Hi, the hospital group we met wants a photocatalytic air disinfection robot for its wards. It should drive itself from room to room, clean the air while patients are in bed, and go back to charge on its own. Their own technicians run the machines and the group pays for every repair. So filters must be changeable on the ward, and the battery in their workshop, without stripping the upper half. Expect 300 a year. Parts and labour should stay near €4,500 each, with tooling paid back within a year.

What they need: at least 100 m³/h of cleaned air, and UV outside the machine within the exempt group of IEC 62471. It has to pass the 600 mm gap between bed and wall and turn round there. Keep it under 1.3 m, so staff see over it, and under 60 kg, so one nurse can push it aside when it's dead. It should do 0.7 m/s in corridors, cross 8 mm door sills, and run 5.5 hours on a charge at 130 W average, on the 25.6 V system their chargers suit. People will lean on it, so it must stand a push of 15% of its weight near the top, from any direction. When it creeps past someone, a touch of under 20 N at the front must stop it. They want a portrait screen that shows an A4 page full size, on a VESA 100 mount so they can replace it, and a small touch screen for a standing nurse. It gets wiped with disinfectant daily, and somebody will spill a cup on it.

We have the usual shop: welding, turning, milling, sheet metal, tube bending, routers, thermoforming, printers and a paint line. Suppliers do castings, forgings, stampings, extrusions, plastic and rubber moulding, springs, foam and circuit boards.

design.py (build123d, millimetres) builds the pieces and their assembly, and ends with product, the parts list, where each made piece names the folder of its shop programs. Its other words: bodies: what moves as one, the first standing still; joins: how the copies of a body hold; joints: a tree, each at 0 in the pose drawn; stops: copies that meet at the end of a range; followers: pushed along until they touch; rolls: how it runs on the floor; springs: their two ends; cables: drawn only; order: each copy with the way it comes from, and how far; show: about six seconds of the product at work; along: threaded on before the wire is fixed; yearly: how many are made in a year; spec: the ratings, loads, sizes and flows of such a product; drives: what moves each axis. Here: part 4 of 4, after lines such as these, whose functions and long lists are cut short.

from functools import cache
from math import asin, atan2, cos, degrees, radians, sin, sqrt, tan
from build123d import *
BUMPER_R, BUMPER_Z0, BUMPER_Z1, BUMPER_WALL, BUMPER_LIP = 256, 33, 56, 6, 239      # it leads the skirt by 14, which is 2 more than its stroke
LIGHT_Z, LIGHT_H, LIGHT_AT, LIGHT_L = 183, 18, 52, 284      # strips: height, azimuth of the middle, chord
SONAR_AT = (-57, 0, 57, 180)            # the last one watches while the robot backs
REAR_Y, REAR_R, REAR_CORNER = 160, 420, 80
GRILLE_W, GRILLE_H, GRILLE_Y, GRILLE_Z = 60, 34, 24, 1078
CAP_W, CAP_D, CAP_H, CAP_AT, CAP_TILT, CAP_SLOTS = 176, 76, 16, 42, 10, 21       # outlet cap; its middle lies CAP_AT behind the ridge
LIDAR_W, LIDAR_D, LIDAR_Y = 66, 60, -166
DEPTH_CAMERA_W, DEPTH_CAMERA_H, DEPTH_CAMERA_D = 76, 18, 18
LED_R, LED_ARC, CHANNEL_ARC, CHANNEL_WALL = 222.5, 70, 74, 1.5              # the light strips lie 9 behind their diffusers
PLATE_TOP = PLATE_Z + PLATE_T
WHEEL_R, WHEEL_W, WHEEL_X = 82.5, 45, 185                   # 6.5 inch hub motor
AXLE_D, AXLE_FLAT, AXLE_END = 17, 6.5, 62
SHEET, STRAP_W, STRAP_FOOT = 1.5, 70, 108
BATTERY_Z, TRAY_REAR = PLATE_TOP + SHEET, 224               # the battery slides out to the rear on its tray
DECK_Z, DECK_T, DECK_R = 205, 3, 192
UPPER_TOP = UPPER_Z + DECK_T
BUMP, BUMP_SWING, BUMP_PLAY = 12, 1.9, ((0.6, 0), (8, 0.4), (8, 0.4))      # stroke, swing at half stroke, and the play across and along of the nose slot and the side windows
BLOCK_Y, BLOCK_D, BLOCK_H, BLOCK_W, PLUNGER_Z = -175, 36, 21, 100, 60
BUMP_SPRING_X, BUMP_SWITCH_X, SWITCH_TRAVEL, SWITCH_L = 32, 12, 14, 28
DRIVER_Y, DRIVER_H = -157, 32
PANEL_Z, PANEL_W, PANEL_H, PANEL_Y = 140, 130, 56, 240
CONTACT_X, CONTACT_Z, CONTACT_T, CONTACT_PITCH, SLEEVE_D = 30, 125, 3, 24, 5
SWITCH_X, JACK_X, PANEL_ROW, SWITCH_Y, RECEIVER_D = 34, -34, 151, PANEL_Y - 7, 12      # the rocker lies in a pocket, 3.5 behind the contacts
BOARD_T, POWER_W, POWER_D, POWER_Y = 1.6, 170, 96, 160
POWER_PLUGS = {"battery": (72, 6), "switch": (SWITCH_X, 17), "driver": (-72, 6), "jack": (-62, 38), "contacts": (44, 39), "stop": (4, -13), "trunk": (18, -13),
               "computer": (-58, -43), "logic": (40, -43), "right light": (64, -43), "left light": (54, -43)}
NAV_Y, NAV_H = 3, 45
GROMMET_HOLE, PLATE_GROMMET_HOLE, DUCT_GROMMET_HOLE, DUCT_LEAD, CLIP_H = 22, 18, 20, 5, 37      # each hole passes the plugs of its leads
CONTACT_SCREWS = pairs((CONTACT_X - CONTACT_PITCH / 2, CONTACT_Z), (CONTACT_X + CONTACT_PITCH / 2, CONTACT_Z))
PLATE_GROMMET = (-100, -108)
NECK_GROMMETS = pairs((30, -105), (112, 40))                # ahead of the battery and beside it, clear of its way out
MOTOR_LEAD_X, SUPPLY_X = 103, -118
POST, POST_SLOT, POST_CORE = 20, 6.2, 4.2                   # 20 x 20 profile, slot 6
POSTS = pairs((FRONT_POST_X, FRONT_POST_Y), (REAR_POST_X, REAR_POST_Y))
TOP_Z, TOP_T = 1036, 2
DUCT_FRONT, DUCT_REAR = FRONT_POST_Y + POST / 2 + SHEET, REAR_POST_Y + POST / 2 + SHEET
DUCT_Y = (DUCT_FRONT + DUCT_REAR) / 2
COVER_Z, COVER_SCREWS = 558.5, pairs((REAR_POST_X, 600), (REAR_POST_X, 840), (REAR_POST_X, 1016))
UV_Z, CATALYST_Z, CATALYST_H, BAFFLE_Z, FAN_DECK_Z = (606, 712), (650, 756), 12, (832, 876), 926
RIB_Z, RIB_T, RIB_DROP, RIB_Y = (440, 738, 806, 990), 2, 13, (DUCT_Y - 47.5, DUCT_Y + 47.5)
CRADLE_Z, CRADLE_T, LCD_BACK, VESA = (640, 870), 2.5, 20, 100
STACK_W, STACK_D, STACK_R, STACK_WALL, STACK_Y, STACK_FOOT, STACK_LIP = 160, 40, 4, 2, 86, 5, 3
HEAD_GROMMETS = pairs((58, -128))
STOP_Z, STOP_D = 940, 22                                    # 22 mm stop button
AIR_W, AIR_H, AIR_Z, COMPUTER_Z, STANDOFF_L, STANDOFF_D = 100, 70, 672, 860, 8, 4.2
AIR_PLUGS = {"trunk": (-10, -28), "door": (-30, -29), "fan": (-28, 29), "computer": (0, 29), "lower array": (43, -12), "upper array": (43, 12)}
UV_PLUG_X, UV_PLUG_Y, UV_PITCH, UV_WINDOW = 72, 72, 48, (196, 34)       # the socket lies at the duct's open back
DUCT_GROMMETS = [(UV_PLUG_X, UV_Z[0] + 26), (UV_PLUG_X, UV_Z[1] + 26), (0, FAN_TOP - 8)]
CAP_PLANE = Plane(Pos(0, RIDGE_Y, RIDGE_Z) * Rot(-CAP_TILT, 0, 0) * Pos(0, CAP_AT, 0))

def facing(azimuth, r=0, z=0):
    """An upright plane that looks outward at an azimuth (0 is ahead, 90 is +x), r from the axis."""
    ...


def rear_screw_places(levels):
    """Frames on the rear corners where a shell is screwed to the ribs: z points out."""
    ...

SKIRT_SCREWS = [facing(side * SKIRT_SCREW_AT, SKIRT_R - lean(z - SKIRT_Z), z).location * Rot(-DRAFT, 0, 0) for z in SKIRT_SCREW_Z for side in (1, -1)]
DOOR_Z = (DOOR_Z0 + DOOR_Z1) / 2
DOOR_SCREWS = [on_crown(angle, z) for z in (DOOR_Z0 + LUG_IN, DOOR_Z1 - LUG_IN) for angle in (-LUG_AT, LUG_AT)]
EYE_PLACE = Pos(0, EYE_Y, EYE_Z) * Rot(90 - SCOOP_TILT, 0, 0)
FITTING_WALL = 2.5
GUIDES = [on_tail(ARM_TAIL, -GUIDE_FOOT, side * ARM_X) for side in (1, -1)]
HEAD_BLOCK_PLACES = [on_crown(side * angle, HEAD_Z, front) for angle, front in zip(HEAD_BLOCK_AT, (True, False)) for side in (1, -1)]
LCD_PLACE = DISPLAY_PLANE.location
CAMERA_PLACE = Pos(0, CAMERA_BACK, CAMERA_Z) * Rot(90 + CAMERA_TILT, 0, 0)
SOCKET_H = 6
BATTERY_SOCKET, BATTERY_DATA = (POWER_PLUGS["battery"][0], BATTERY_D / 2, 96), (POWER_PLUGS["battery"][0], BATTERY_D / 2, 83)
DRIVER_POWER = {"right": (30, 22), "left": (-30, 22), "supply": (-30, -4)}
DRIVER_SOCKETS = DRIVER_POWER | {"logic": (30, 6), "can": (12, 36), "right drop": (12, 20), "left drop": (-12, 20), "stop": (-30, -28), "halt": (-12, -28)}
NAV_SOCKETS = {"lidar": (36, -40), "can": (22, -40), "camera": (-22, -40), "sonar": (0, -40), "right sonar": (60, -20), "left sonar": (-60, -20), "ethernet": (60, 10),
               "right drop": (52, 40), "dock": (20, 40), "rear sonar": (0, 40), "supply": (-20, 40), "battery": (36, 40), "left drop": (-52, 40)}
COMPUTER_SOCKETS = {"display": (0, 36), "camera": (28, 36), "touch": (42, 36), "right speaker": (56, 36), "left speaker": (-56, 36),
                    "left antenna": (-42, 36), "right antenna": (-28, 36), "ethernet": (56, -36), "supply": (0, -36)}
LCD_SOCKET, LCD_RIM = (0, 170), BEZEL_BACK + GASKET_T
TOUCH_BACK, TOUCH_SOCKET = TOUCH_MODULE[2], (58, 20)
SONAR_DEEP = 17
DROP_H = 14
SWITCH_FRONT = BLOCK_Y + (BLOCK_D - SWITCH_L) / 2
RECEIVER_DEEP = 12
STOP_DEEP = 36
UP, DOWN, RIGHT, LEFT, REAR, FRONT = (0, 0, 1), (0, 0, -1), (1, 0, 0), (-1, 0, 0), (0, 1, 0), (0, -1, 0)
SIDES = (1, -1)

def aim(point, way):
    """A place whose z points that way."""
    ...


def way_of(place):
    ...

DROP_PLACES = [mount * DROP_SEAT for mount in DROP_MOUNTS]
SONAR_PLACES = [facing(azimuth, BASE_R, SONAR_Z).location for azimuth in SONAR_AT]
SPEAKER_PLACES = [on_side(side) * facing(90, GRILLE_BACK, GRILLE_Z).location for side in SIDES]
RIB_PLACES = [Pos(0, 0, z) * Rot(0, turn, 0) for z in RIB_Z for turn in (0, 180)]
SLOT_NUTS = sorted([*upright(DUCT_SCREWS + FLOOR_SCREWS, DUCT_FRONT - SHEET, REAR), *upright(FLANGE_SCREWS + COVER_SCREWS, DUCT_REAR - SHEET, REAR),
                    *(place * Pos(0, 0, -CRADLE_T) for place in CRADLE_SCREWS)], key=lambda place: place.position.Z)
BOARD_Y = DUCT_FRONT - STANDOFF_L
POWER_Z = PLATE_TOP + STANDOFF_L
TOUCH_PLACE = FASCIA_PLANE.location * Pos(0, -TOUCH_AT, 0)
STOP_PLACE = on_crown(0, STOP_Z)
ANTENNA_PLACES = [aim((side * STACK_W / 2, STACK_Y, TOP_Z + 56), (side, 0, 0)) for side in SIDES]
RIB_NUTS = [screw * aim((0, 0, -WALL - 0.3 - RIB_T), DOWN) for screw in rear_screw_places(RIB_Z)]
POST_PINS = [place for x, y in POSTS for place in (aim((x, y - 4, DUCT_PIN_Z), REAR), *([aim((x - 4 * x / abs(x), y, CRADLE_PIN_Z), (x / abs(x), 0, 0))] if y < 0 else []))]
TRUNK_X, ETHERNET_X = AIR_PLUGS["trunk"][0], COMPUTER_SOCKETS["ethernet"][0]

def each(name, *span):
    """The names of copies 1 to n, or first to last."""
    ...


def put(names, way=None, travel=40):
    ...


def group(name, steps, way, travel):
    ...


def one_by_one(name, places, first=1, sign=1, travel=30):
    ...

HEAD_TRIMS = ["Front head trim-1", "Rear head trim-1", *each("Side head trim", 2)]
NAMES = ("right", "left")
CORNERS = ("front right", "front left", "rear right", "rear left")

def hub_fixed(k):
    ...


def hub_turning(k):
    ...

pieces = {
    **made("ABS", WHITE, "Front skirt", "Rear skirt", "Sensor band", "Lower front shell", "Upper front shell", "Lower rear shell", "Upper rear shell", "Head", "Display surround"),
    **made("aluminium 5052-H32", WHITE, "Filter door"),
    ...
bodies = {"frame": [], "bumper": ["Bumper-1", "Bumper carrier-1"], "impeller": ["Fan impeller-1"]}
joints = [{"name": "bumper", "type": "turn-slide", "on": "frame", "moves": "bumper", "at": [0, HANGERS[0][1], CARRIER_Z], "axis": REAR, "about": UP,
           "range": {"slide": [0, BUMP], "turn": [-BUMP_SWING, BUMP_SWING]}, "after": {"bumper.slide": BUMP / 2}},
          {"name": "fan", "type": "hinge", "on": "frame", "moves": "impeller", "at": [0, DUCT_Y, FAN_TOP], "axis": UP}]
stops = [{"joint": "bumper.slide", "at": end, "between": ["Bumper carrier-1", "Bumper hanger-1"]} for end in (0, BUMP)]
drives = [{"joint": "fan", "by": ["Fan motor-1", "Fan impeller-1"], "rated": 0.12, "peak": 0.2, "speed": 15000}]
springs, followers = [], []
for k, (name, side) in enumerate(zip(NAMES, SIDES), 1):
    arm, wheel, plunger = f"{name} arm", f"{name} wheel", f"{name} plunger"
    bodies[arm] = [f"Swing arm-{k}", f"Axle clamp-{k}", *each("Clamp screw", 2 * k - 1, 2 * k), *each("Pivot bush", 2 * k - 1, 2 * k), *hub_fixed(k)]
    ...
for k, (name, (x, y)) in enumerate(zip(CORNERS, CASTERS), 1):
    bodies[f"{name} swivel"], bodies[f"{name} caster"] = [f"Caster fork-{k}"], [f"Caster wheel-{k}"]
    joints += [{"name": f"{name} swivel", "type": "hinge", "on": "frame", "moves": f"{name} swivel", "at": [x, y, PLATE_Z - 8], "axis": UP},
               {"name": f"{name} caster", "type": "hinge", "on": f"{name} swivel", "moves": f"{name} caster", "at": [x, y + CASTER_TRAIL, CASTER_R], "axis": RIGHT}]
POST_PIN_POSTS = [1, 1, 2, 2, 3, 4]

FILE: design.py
joins = [
    *([f"Pivot bush-{k}", f"Swing arm-{(k + 1) // 2}", "press"] for k in range(1, 5)),
    *([f"Arm buffer-{k}", f"Spring guide-{2 - k % 2}", "press"] for k in range(1, 5)),
    *([f"Fork pin-{k}", base, "press"] for k in range(1, 5) for base in ("Base plate-1", f"Pivot fork-{2 - k % 2}")),
    *([f"Post pin-{k}", f"Post-{post}", "press"] for k, post in enumerate(POST_PIN_POSTS, 1)),
    *([name, "Battery tray-1", "press"] for name in each("Standoff", 6) + each("Strap stud", 4)),
    *([name, "Duct-1", "press"] for name in each("Standoff", 7, 14) + each("Duct nut", 16)),
    *([nut, deck, "press"] for nut, deck in zip(each("Deck nut", 16), ["Lower deck-1"] * 4 + ["Upper deck-1"] * 8 + ["Top deck-1"] * 4)),
    *([f"Rib nut-{k}", f"Side rib-{k}", "press"] for k in range(1, 9)),
    *([nut, "Fan deck-1", "press"] for nut in each("Ring nut", 4)),
    # the knurled inserts are melted in, not pressed cold
    *([f"{insert}-{k}", f"{block}-{k}", "press"] for insert, block, count in (
        ("Head insert", "Head block", 4), ("Shell insert", "Shell block", 8), ("Door insert", "Door lug", 4), ("Skirt insert", "Skirt lug", 4)) for k in range(1, count + 1)),
    ["Main switch-1", "Service panel-1", "snap"], ["Dock receiver-1", "Service panel-1", "snap"],
    # gap-filling methacrylate on blocks and lugs, bonding tape under panes, screens, strips, trim, clips and foam, acrylic adhesive elsewhere: all listed as glue
    *([piece, base, "glue"] for base, names in {
        "Bumper carrier-1": ["Bumper-1"], "Bumper block-1": each("Guide pin", 2), "Battery strap-1": ["Battery pad-1"],
        "Front skirt-1": [*each("Light diffuser", 2), *each("Light channel", 2), "Camera scoop-1", *each("Skirt lug", 4)], "Rear skirt-1": ["Service panel-1"], "Camera scoop-1": ["Depth camera-1"],
        "Light channel-1": ["LED strip-1"], "Light channel-2": ["LED strip-2"], "Sensor band-1": [*each("Ultrasonic sensor", 4), *each("Drop sensor mount", 4), "Band trim-1"],
        "Lower deck-1": each("Cable clip", 4), "Duct-1": each("Cable clip", 5, 8), "Filter seat-1": ["Filter seal-1"], "Top deck-1": ["Duct seal-1"],
        "Duct cover-1": ["Door switch-1"], "Outlet stack-1": ["Stack flange-1", "Stack seal-1", *each("Antenna", 2)],
        "Head-1": ["Head window-1", "Fascia glass-1", "Outlet cap-1", *HEAD_TRIMS, *each("Speaker grille", 2), *each("Head block", 4)], "Fascia glass-1": ["Touch screen-1", "Fascia-1"],
        "Speaker grille-1": ["Loudspeaker-1"], "Speaker grille-2": ["Loudspeaker-2"],
        "Display glass-1": ["Display surround-1", "Bezel-1", "Display gasket-1"], "Display gasket-1": ["Display-1"],
        "Lower front shell-1": [*each("Shell block", 4), *each("Lower side trim", 2), *each("Front waist trim", 2)], "Upper front shell-1": [*each("Shell block", 5, 8), *each("Upper side trim", 2)],
        "Lower rear shell-1": [*each("Door lug", 4), "Rear waist trim-1"], "Filter door-1": ["Filter stop-1"], "Filter stop-1": ["Door magnet-1"]}.items() for piece in names),
]


def drive_steps(k):
    """On the bench the arm is hung in its fork and a hub motor clamped in it. This goes in from the side and up on to its pins, and the spring is set on its tail."""
    side, up = SIDES[k - 1], way_of(GUIDES[k - 1])
    down = [-v for v in up]
    return [
        put(f"Arm buffer-{k}", up),
        {"group": f"drive {k}", "steps": [
            put(f"Swing arm-{k}"), put(f"Pivot bush-{2 * k - 1}", RIGHT), put(f"Pivot bush-{2 * k}", LEFT), put(f"Pivot fork-{k}", UP),
            put(f"Pivot screw-{k}", (side, 0, 0), 50), *(put(f"Pivot {name}-{k}", (-side, 0, 0), 15) for name in ("washer", "nut")),
            put(hub_fixed(k) + hub_turning(k), UP, 120), put(f"Axle clamp-{k}", UP), put(each("Clamp screw", 2 * k - 1, 2 * k), UP)]},
        {"put": [f"@drive {k}"], "path": [[0, 0, -6], [side * 130, 0, 0]]}, put(each("Fork screw", 4)[k - 1::2], UP),
        *group(f"strut {k}", [put(f"Spring guide-{k}"), put(f"Arm spring-{k}", down, 110), put(f"Arm buffer-{k + 2}", down, 60)], up, 60),
        put(f"Guide screw-{k}", down)]


def block_steps(block, insert, places, way):
    """Each block gets its insert and is laid in its place."""
    return [step for k, place, out in places for step in group(f"{block} {k}", [put(f"{block}-{k}"), put(f"{insert}-{k}", out, 15)], way(place), 30)]


def inward(place):
    return [-v for v in way_of(place)]


def rib_steps(k):
    """A rib gets its nut and is laid on the duct."""
    return group(f"rib {k}", [put(f"Side rib-{k}"), put(f"Rib nut-{k}", way_of(RIB_NUTS[k - 1]), 8)], RIGHT if k % 2 else LEFT, 40)


def post_steps(k):
    """A post gets its slot nuts, which stay where they are set, and its pins; the pin clocks it on the duct."""
    x, y = POSTS[k - 1]
    nuts = [(n, place.position.Z) for n, place in enumerate(SLOT_NUTS, 1) if (place.position - Vector(x, y, place.position.Z)).length < POST]
    pins = [put(f"Post pin-{n}", way_of(POST_PINS[n - 1]), 20) for n, post in enumerate(POST_PIN_POSTS, 1) if post == k]
    steps = [put(f"Post-{k}"), *(put(f"Slot nut-{n}", UP, TOP_Z - z + 10) for n, z in nuts), *pins]
    return [{"group": f"post {k}", "steps": steps}, {"put": [f"@post {k}"], "path": [[0, -8, 0], [40 * x / abs(x), 0, 0]]}]


def from_each_side(names, sign=1):
    """Copies that lie right and left in turn."""
    return [put(names[k::2], (sign * side, 0, 0), 15) for k, side in enumerate(SIDES)]


def drop_steps(k):
    way = way_of(DROP_PLACES[k - 1])
    return group(f"drop sensor {k}", [put(f"Drop sensor mount-{k}"), put(f"Drop sensor-{k}", way, 15), put(each("Drop sensor screw", 2 * k - 1, 2 * k), way, 15)], UP, 50)


def light_steps(k):
    way = way_of(facing(SIDES[k - 1] * LIGHT_AT).location)
    return [put(f"Light diffuser-{k}", way, 60), *group(f"light {k}", [put(f"Light channel-{k}"), put(f"LED strip-{k}", way, 30)], [-v for v in way], 30)]


order = [
    put("Base plate-1"),
    *(put([f"Caster plate-{k}", f"Caster fork-{k}", f"Caster wheel-{k}"], DOWN) for k in range(1, 5)),
    put(each("Caster screw", 16), DOWN, 15),
    put(each("Fork pin", 4), DOWN),
    *drive_steps(1), *drive_steps(2),
    *group("bumper", [put("Bumper carrier-1"), put("Bumper-1", UP), put(each("Bumper hanger", 3), UP),
                      *group("bumper block", [put("Bumper block-1"), put(each("Guide pin", 2), FRONT), put(each("Bumper spring", 2), FRONT, 50),
                                              *(put([f"Bumper switch-{k}", f"Switch plunger-{k}"], UP) for k in (1, 2))], REAR, 30)], DOWN, 90),
    put(each("Block screw", 2), DOWN), put(each("Bumper hanger", 4, 6), DOWN), put(each("Anti tip foot", 6), DOWN), put(each("Hanger washer", 6), DOWN), put(each("Hanger screw", 6), DOWN, 70),
    put(["Plate grommet-1", "Wheel driver-1", *each("Tray catch", 2)], UP), put(each("Driver screw", 4), UP),
    put(each("Pillar", 4), UP), put(each("Pillar screw", 4), DOWN, 20),
    *group("lower deck", [put("Lower deck-1"), put([*each("Deck nut", 4), *each("Cable clip", 4)], DOWN), put([*each("Deck spacer", 4), *each("Deck grommet", 4)], UP), put(each("Spacer screw", 4), DOWN)], UP, 40),
    put(each("Pillar screw", 5, 8), UP),
    put("Lidar-1", UP), put(each("Lidar screw", 4), UP),
    *group("battery", [put("Battery tray-1"), put(each("Standoff", 6) + each("Strap stud", 4), DOWN, 15), put("Power board-1", UP), put(each("Board screw", 6), UP), put("Battery-1", UP, 130),
                       *group("strap", [put("Battery strap-1"), put("Battery pad-1", DOWN, 130)], UP, 130), put(each("Strap nut", 4), UP, 15)], REAR, 345),
    put(each("Tray screw", 2), UP),
    *group("front skirt", [put("Front skirt-1"), *light_steps(1), *light_steps(2), put("Camera scoop-1", REAR, 30), put("Depth camera-1", inward(EYE_PLACE), 20),
                           *block_steps("Skirt lug", "Skirt insert", [(k, place, way_of(place)) for k, place in enumerate(SKIRT_SCREWS, 1)], inward)], FRONT, 320),
    put(each("Slot liner", 2), UP, 50), put(each("Liner screw", 4), UP),
    *group("rear skirt", [put("Rear skirt-1"),
                          *group("service panel", [put("Service panel-1"), put([*each("Contact sleeve", 4), "Main switch-1", "Charge jack-1", "Dock receiver-1"], REAR), put(each("Charge contact", 2), REAR),
                                                   put(each("Contact screw", 4), REAR), put([*each("Contact washer", 4), "Jack nut-1"], FRONT), put(each("Contact nut", 4), FRONT),
                                                   put(each("Contact nut", 5, 8), FRONT)], FRONT, 40)], REAR, 210),
    *one_by_one("Skirt screw", SKIRT_SCREWS),
    # the column is built on the bench round the duct, and then set on the chassis
    *group("column", [
        put("Duct-1"), put(each("Standoff", 7, 14), REAR, 20), *from_each_side(each("Duct nut", 16), -1), put("Rack-1", LEFT, 20), put("Rack-2", RIGHT, 20), *from_each_side(each("Rack screw", 6)),
        *(step for k in range(1, 5) for step in post_steps(k)), put(each("Duct screw", 6), REAR, 20),
        *(step for k in range(1, 9) for step in rib_steps(k)), *from_each_side(each("Rib screw", 16)),
        *group("upper deck", [put("Sensor band-1"), *one_by_one("Ultrasonic sensor", SONAR_PLACES, sign=-1, travel=20), *(step for k in range(1, 5) for step in drop_steps(k)), put("Band trim-1", UP),
                              *group("upper plate", [put("Upper deck-1"), put(each("Deck nut", 5, 8), UP), put(each("Deck nut", 9, 12), DOWN)], UP, 40), put(each("Band screw", 4), DOWN),
                              put([*each("Deck grommet", 5, 8), "Navigation computer-1"], UP), put(each("Computer screw", 4), UP)], DOWN, 60),
        put(each("Post screw", 4), DOWN)], UP, 40),
    put(each("Spacer screw", 5, 8), UP),
    put(["Air board-1", "Display computer-1", *each("Cable clip", 5, 8)], FRONT), put(each("Board screw", 7, 14), FRONT),
    *group("filter seat", [put("Filter seat-1"), put("Filter seal-1", DOWN)], REAR, 210),
    put(["Duct floor-1", *each("UV array", 2)], REAR, 210), put(each("Floor screw", 2), REAR, 20),
    *group("fan deck", [put("Fan deck-1"), put(each("Ring nut", 4), DOWN), put("Inlet ring-1", UP), put(each("Ring screw", 4), UP)], REAR, 210),
    *group("top deck", [put("Top deck-1"), put([*each("Deck nut", 13, 16), "Duct seal-1"], DOWN), put(each("Head grommet", 2), UP),
                        *group("fan", [put(["Fan motor-1", "Fan impeller-1"]), put(each("Fan isolator", 4), UP)], DOWN, 40), put(each("Fan screw", 4), UP),
                        put("Camera bracket-1", UP), put(each("Bracket screw", 2), UP), put("Head camera-1", way_of(CAMERA_PLACE)), put(each("Camera screw", 2), inward(CAMERA_PLACE), 20),
                        *group("stack", [put("Outlet stack-1"), put("Stack flange-1", DOWN), put("Stack seal-1", UP), put("Antenna-1", RIGHT), put("Antenna-2", LEFT)], UP, 40), put(each("Stack screw", 2), UP),
                        *block_steps("Head block", "Head insert", [(k, place, DOWN) for k, place in enumerate(HEAD_BLOCK_PLACES, 1)], lambda place: UP), put(each("Head screw", 4), DOWN, 20)], UP, 120),
    put(each("Post screw", 5, 8), UP),
    # the leads of fan and arrays are plugged in while the duct's back is open, and their split grommets are shut round them
    put(each("Duct grommet", 3), FRONT, 20), put([*each("Catalyst", 2), *each("Light baffle", 2)], REAR, 210),
    {"group": "duct cover", "steps": [put("Duct cover-1"), put("Door switch-1", REAR)]}, {"put": ["@duct cover"], "path": [[0, 10, 0], [0, 0, -10], [0, 60, 0]]}, put(each("Cover screw", 6), REAR),
    *group("display", [put("Display surround-1"), put("Display glass-1", way_of(LCD_PLACE)), put("Bezel-1", way_of(LCD_PLACE)), put("Display gasket-1", inward(LCD_PLACE), 70),
                       put("Display-1", inward(LCD_PLACE), 70), put("Display cradle-1", inward(LCD_PLACE), 60), put(each("Display screw", 4), inward(LCD_PLACE))], FRONT, 60),
    *from_each_side(each("Cradle screw", 4)),
    *block_steps("Shell block", "Shell insert", [(k, place, REAR) for k, place in enumerate(RIB_PLACES, 1)], lambda place: FRONT), put(each("Front shell screw", 8), REAR, 20),
    *group("lower front shell", [put("Lower front shell-1"), put(each("Lower side trim", 2), REAR), put(each("Front waist trim", 2), UP)], FRONT, 260),
    put("Upper front shell-1", FRONT, 260), put(each("Upper side trim", 2), REAR, 160),
    # the head is set on its blocks' ledges while the back is still open; its trim centres it in the upper front shell until the bonds have cured
    *group("head", [put("Head-1"), put("Head window-1", FRONT), put("Outlet cap-1", way_of(CAP_PLANE.location)),
                    *group("fascia", [put("Fascia glass-1"), put("Fascia-1", way_of(TOUCH_PLACE)), put("Touch screen-1", inward(TOUCH_PLACE))], way_of(TOUCH_PLACE), 40),
                    *one_by_one("Speaker grille", SPEAKER_PLACES, sign=-1), *one_by_one("Loudspeaker", SPEAKER_PLACES, sign=-1), put(HEAD_TRIMS, DOWN)], UP, 110),
    put("Prefilter-1", REAR, 270), put("Fine filter-1", REAR, 270),
    *group("lower rear shell", [put("Lower rear shell-1"), put("Rear waist trim-1", UP),
                                *group("door", [put("Filter door-1"), put("Filter stop-1", FRONT), put("Door magnet-1", RIGHT, 15),
                                                *block_steps("Door lug", "Door insert", [(k, place, way_of(place)) for k, place in enumerate(DOOR_SCREWS, 1)], inward),
                                                *one_by_one("Door screw", DOOR_SCREWS)], FRONT, 70)], REAR, 260),
    *group("upper rear shell", [put("Upper rear shell-1"), put("Stop button-1", REAR), put("Stop button nut-1", FRONT)], REAR, 180),
    *one_by_one("Rear shell screw", rear_screw_places(RIB_Z)),
]

# ---------------------------------------------------------------- cables
def lead(d, *corners, finish="black rubber"):
    """A cable on the frame along straight runs, each corner bent to a little over three diameters."""
    corners = [Vector(corner) for corner in corners]
    ways = [(b - a).normalized() for a, b in zip(corners, corners[1:])]
    points = [(corners[0], ways[0])]
    for corner, before, after in zip(corners[1:], ways, ways[1:]):
        reach = 3.2 * d * tan(radians(before.get_angle(after)) / 2)
        points += [(corner - before * reach, before), (corner + after * reach, after)]
    points.append((corners[-1], ways[-1]))
    return {"d": d, "finish": finish, "through": [["frame", [round(v, 2) for v in point], [round(v, 4) for v in way]] for point, way in points]}


def mouth(place, out):
    """From the floor of a socket's mouth to a point straight out of it."""
    return [(place * Pos(0, 0, SOCKET_H - 0.5 + k)).position for k in (0, out)]


def rising(x, y, z, to):
    return [(x, y, z), (x, y, to)]


def power_plug(name, z):
    return rising(POWER_PLUGS[name][0], POWER_Y + POWER_PLUGS[name][1], POWER_Z + BOARD_T, z)


def driver_plug(name, z, aside=0):
    return rising(DRIVER_SOCKETS[name][0] + aside, DRIVER_Y + DRIVER_SOCKETS[name][1], PLATE_TOP + DRIVER_H + SOCKET_H - 0.5, z)[::-1]


def nav_plug(name, z):
    return rising(NAV_SOCKETS[name][0], NAV_Y + NAV_SOCKETS[name][1], UPPER_TOP + NAV_H + SOCKET_H - 0.5, z)[::-1]


def air_plug(name, y):
    x, z = AIR_PLUGS[name]
    return [(x, BOARD_Y - BOARD_T, AIR_Z + z), (x, y, AIR_Z + z)]


def computer_plug(name, y):
    x, z = COMPUTER_SOCKETS[name]
    return [(x, BOARD_Y - BOARD_T - SOCKET_H + 0.5, COMPUTER_Z + z), (x, y, COMPUTER_Z + z)]


def through(grommet, dx, dy, z0, z1):
    """An upright run through a grommet, off its middle so that several cables lie side by side."""
    return rising(grommet[0] + dx, grommet[1] + dy, z0, z1)


def back_of(place, x, y, deep):
    return place * Pos(x, y, -deep) * Rot(180, 0, 0)


CLIP_Z, CLIP_Y = DECK_Z - CLIP_H, DUCT_FRONT - SHEET - CLIP_H


def motor_lead(name, side):
    """Out of the axle, and in a free arch from the swing arm to a clip under the deck."""
    x, inner = side * (WHEEL_X - AXLE_END + 3), side * MOTOR_LEAD_X
    on_arm = lead(6, (x, 0, WHEEL_R), (inner, 0, WHEEL_R), (inner, 0, 125))["through"][:-1]
    on_frame = lead(6, (inner, -40, CLIP_Z), (inner, -85, CLIP_Z), (inner, DRIVER_Y + DRIVER_POWER[name][1], 135), *driver_plug(name, 135))
    return on_frame | {"through": [[f"{name} arm", *point[1:]] for point in on_arm] + on_frame["through"]}


def round_pillar(start, grommet, dx, dy, top):
    """From behind the battery, outward past a rear pillar, forward beside the battery's way, and up through a side grommet."""
    _, y, z = start[-1]
    return [*start, (grommet[0] + dx, y, z), *through(grommet, dx, dy, z, top)]


FRONT_RIGHT, FRONT_LEFT, SIDE_RIGHT, SIDE_LEFT = NECK_GROMMETS
HEAD_RIGHT, HEAD_LEFT = HEAD_GROMMETS
RED, GREY, BLUE, YELLOW = "red rubber", "grey rubber", "blue rubber", "yellow rubber"
UNDER_DECK, UNDER_DUCT, UNDER_HEAD = 190, 360, 1010

# Rails
#   25.6 V, 30 A    battery (30 Ah, own protection) -> power board: 30 A fuse, main switch. Jack and contacts charge it at 29.2 V, 5 A, each through a diode.
#   25.6 V, 4 A     6.3 A fuse -> trunk -> air board, for the screens' converter; and through the stop button's first contact -> RUN.
#   25.6 V, 3.3 A   RUN -> fan 1.6 A, two UV arrays of 0.5 A, and relay K2, which drops when a plug opens the jack's break contact.
#   25.6 V, 16 A    relay K1 (30 A DC) -> wheel driver. Its coil and the precharge (a 47 ohm PTC) hang on K2, so the stop button or a plug in the jack cuts both drives.
#   25.6 V, 3 A     braking: wheel driver -> a diode round K1 and the main switch -> 8 A fuse -> battery. A 33 V suppressor on the driver's side of K1 backs it up.
#   12 V, 2.7 A     power board -> navigation computer, two light strips and the wheel driver's logic, which stays alive to brake when K1 is open.
#   12 V, 2.4 A     air board -> display computer, which feeds the display (12 V), touch screen and head camera (5 V) and the loudspeakers.
#   5 V, 1.2 A      navigation computer -> lidar, depth camera, four ultrasonic sensors, two rear drop sensors and the dock receiver. The wheel driver feeds the front drop sensors.
# Drivers and inputs
#   Each hub motor with its Hall sensors and encoder: one lead to its side of the wheel driver (15 A a side), which also brakes it. CAN from the navigation computer.
#   Bumper switches, front drop sensors and the stop button's other contact: the wheel driver's stop inputs. It brakes at 1.8 m/s2, 180 mm from 0.8 m/s, then shorts the windings.
#   That asks a friction of 0.45. On a wet floor (0.3) it takes 260 mm, and 40 more for the delay: less than the drop sensors look ahead.
#   The robot speeds up at 0.5 m/s2, and goes 0.15 m/s backward and wherever lidar, cameras or ultrasonic sensors find something near: it then stops within the bumper's stroke.
#   The power board's controller closes K1 once the driver is precharged, and reports jack, contacts, stop and a welded K1 by a serial pair in the navigation computer's supply cable.
#   The battery reports charge, current and temperature by RS-485. The dock receiver homes on the dock's beacon.
#   Fan: supply, PWM and tacho on the air board. UV arrays: two MOSFETs in series there, one held on by the door switch, one by the controller.
#   The computers talk by Ethernet; the air board takes its orders by a serial pair in the display computer's supply cable.
# Leads end in keyed plugs, no two alike on a board unless they may be swapped, and at the contacts in ring lugs between two nuts. Leads without a clip are tied to pillars
# and posts, with a loop for taking off the cover that they run to, and sleeved inside the duct. Plugs, lugs, ties, loops and sleeves are left out
cables = [
    lead(7, mouth(Pos(0, 0, BATTERY_Z) * aim(BATTERY_SOCKET, REAR), 0)[0], *power_plug("battery", BATTERY_Z + BATTERY_SOCKET[2])[::-1], finish=RED),
    lead(3, *round_pillar(mouth(Pos(0, 0, BATTERY_Z) * aim(BATTERY_DATA, REAR), 17), SIDE_RIGHT, 3, -5, 335), *nav_plug("battery", 335), finish=GREY),
    lead(7, (SWITCH_X, SWITCH_Y - 20, PANEL_ROW), *power_plug("switch", PANEL_ROW)[::-1], finish=RED),
    lead(7, *power_plug("driver", CLIP_Z), *((SUPPLY_X, y, CLIP_Z) for y in (POWER_Y + POWER_PLUGS["driver"][1], DRIVER_Y + DRIVER_POWER["supply"][1])), *driver_plug("supply", CLIP_Z), finish=RED),
    lead(3, *power_plug("logic", 150), *((-SUPPLY_X, y, 150) for y in (140, DRIVER_Y + DRIVER_SOCKETS["logic"][1])), *driver_plug("logic", 150)),
    lead(4, (JACK_X, PANEL_Y - 13, PANEL_ROW), (JACK_X, 212, PANEL_ROW), *power_plug("jack", PANEL_ROW)[::-1]),
    *(lead(3, (x, PANEL_Y + CONTACT_T - 16, z), (x, 214 + 2 * side, z), *(Vector(p) + (2.5 * side, 0, 0) for p in power_plug("contacts", z)[::-1]), finish=finish)
      for (x, z), side, finish in zip(CONTACT_SCREWS, SIDES, ("black rubber", RED))),
    lead(3, *round_pillar([*mouth(back_of(aim((0, PANEL_Y, PANEL_ROW), REAR), 0, 0, RECEIVER_DEEP), 16), (0, 186, 173)], SIDE_RIGHT, 3.5, -1.5, 342), *nav_plug("dock", 342), finish=GREY),
    lead(4, (STOP_PLACE * Pos(7.5, 0, 6 - STOP_DEEP)).position, (-135, 118, STOP_Z), (-135, 118, 385), (SIDE_LEFT[0] - 4, 118, 350),
         *round_pillar(power_plug("stop", 178), SIDE_LEFT, -4, -4, 350)[::-1], finish=YELLOW),
    lead(3, (STOP_PLACE * Pos(7.5, -5, 6 - STOP_DEEP)).position, (-129, 118, STOP_Z - 5), (-129, 118, 385), (SIDE_LEFT[0] + 1.5, 118, 350),
         *through(SIDE_LEFT, 1.5, -5, 350, UNDER_DECK), (SIDE_LEFT[0] + 1.5, -125, UNDER_DECK), *driver_plug("halt", UNDER_DECK), finish=YELLOW),
    *map(motor_lead, NAMES, SIDES),
    *(lead(3, (side * BUMP_SWITCH_X, SWITCH_FRONT + SWITCH_L, PLUNGER_Z), (side * BUMP_SWITCH_X, PLATE_GROMMET[1] + 2 * side, PLUNGER_Z), *through(PLATE_GROMMET, 0, 2 * side, PLUNGER_Z, 126 + 2 * side),
           *driver_plug("stop", 126 + 2 * side, 2 * side), finish=YELLOW) for side in SIDES),
    lead(4, *driver_plug("can", 150)[::-1], *through(FRONT_RIGHT, 3, 4, 150, 322), *nav_plug("can", 322), finish=GREY),
    lead(5, *round_pillar(power_plug("computer", 186), SIDE_LEFT, -4.5, 3, 335), *nav_plug("supply", 335)),

    lead(6, *round_pillar(power_plug("trunk", 183), SIDE_RIGHT, 4.5, 3, UNDER_DUCT + 12), (TRUNK_X, CLIP_Y, UNDER_DUCT + 12), *air_plug("trunk", CLIP_Y)[::-1], finish=RED),
    *(lead(3, *power_plug(f"{name} light", UNDER_DECK + 3), (side * 170, 117, UNDER_DECK + 3), *(facing(side * (LIGHT_AT + LED_ARC / 2 + past), LED_R + 2.5, LIGHT_Z).origin for past in (8, 0))) for name, side in zip(NAMES, SIDES)),
    lead(4, (0, LIDAR_Y + LIDAR_D / 2 + 2, 216), (0, FRONT_RIGHT[1], 216), *through(FRONT_RIGHT, -4, 0, 216, 335), *nav_plug("lidar", 335), finish=GREY),
    lead(4, *mouth(back_of(EYE_PLACE, -22, 0, FITTING_WALL + DEPTH_CAMERA_D), 22), *through(FRONT_LEFT, 5, 0, 154, 322), *nav_plug("camera", 322), finish=GREY),
    *(lead(3, *mouth(place * Pos(0, 0, DROP_H), 40), *through(grommet, 3 * side, -4, 306, 165), *driver_plug(f"{name} drop", 165), finish=GREY)
      for name, side, place, grommet in zip(NAMES, SIDES, DROP_PLACES, NECK_GROMMETS)),
    *(lead(3, *mouth(place * Pos(0, 0, DROP_H), 68), *nav_plug(f"{name} drop", 326), finish=GREY) for name, place in zip(NAMES, DROP_PLACES[2:])),
    *(lead(3, *mouth(back_of(place, 0, 0, SONAR_DEEP), 58), facing(azimuth, 160, 325).origin, *nav_plug(name, 325), finish=GREY)
      for place, azimuth, name in zip(SONAR_PLACES, SONAR_AT, ("left sonar", "sonar", "right sonar", "rear sonar"))),
    lead(5, *nav_plug("ethernet", UNDER_DUCT)[::-1], (ETHERNET_X, CLIP_Y, UNDER_DUCT), *computer_plug("ethernet", CLIP_Y)[::-1], finish=BLUE),
    lead(5, *air_plug("computer", -129), *computer_plug("supply", -129)[::-1]),
    *(lead(DUCT_LEAD, *air_plug(name, -122), (x, -122, z), *rising(x, DUCT_Y + UV_PLUG_Y, level + BOARD_T, z)[::-1]) for name, (x, z), level in zip(("lower array", "upper array"), DUCT_GROMMETS, UV_Z)),
    lead(DUCT_LEAD, *air_plug("fan", -127), (0, -127, DUCT_GROMMETS[2][1]), (0, DUCT_Y - 36, DUCT_GROMMETS[2][1])),
    lead(3, *((x, y, COVER_Z + 5) for x, y in ((-14, 111), (-152, 112), (-152, -124), (AIR_PLUGS["door"][0], -124))), *air_plug("door", -124)[::-1], finish=YELLOW),
    lead(5, *computer_plug("display", -122), *mouth(back_of(LCD_PLACE, *LCD_SOCKET, LCD_BACK), 14)[::-1], finish=GREY),
    lead(5, *computer_plug("touch", -128), *through(HEAD_RIGHT, 0, 4, UNDER_HEAD, 1064), *mouth(back_of(TOUCH_PLACE, *TOUCH_SOCKET, TOUCH_BACK), 40)[::-1], finish=GREY),
    lead(4, *computer_plug("camera", -133), *through(HEAD_RIGHT, -4, -3, UNDER_HEAD, 1052), (42, -100, 1052), *mouth(back_of(CAMERA_PLACE, 39, 0, 0), 22)[::-1], finish=GREY),
    *(lead(3, *computer_plug(f"{name} speaker", -132), *through(grommet, 4 * side, -4, UNDER_HEAD, GRILLE_Z), *((place * Pos(0, 0, -deep)).position for deep in (40, 12)))
      for name, side, grommet, place in zip(NAMES, SIDES, HEAD_GROMMETS, SPEAKER_PLACES)),
    *(lead(1.5, *computer_plug(f"{name} antenna", -125), *through(HEAD_LEFT, 2 + 2.5 * side, 2 - 2.5 * side, UNDER_HEAD, 1055), (side * 97, -20, 1055), (side * 97, STACK_Y, 1055),
           *((place * Pos(0, 0, out)).position for out in (17, 1))) for name, side, place in zip(NAMES, SIDES, ANTENNA_PLACES)),
]

product = {
    "name": "Photocatalytic air disinfection robot",
    "yearly": 300,
    "pieces": pieces, "bodies": bodies, "joins": joins, "joints": joints, "stops": stops, "followers": followers, "springs": springs, "drives": drives, "order": order, "cables": cables,
    "rolls": {"along": FRONT, "wheels": [*([f"{name} wheel", f"Hub tyre-{k}"] for k, name in enumerate(NAMES, 1)), *([f"{name} caster", f"Caster wheel-{k}"] for k, name in enumerate(CORNERS, 1))]},
    "show": [{"light": True, "move": {"fan": 720}, "seconds": 1},
             {"move": {"roll": 600, "fan": 2880}, "seconds": 2.5},
             {"move": {"bumper.slide": BUMP, "fan": 3240}, "seconds": 0.4},
             {"move": {"bumper.slide": 0, "roll": 0, "fan": 5400}, "seconds": 2.5}],
    "spec": {"grams": 50000, "size": [2 * BUMPER_R, None, 1148], "volts": 25.6, "watts": 130, "run_hours": 5.5, "mates": [["Display cradle-1", "VESA 100"]],
             "flows": [{"of": "air", "in": [31, REAR_Y - 8, DOOR_Z - 30], "out": [round(v, 1) for v in CAP_PLANE.from_local_coords((41, CAP_SLOTS, CAP_H - 6))], "bore": 5}]},
}
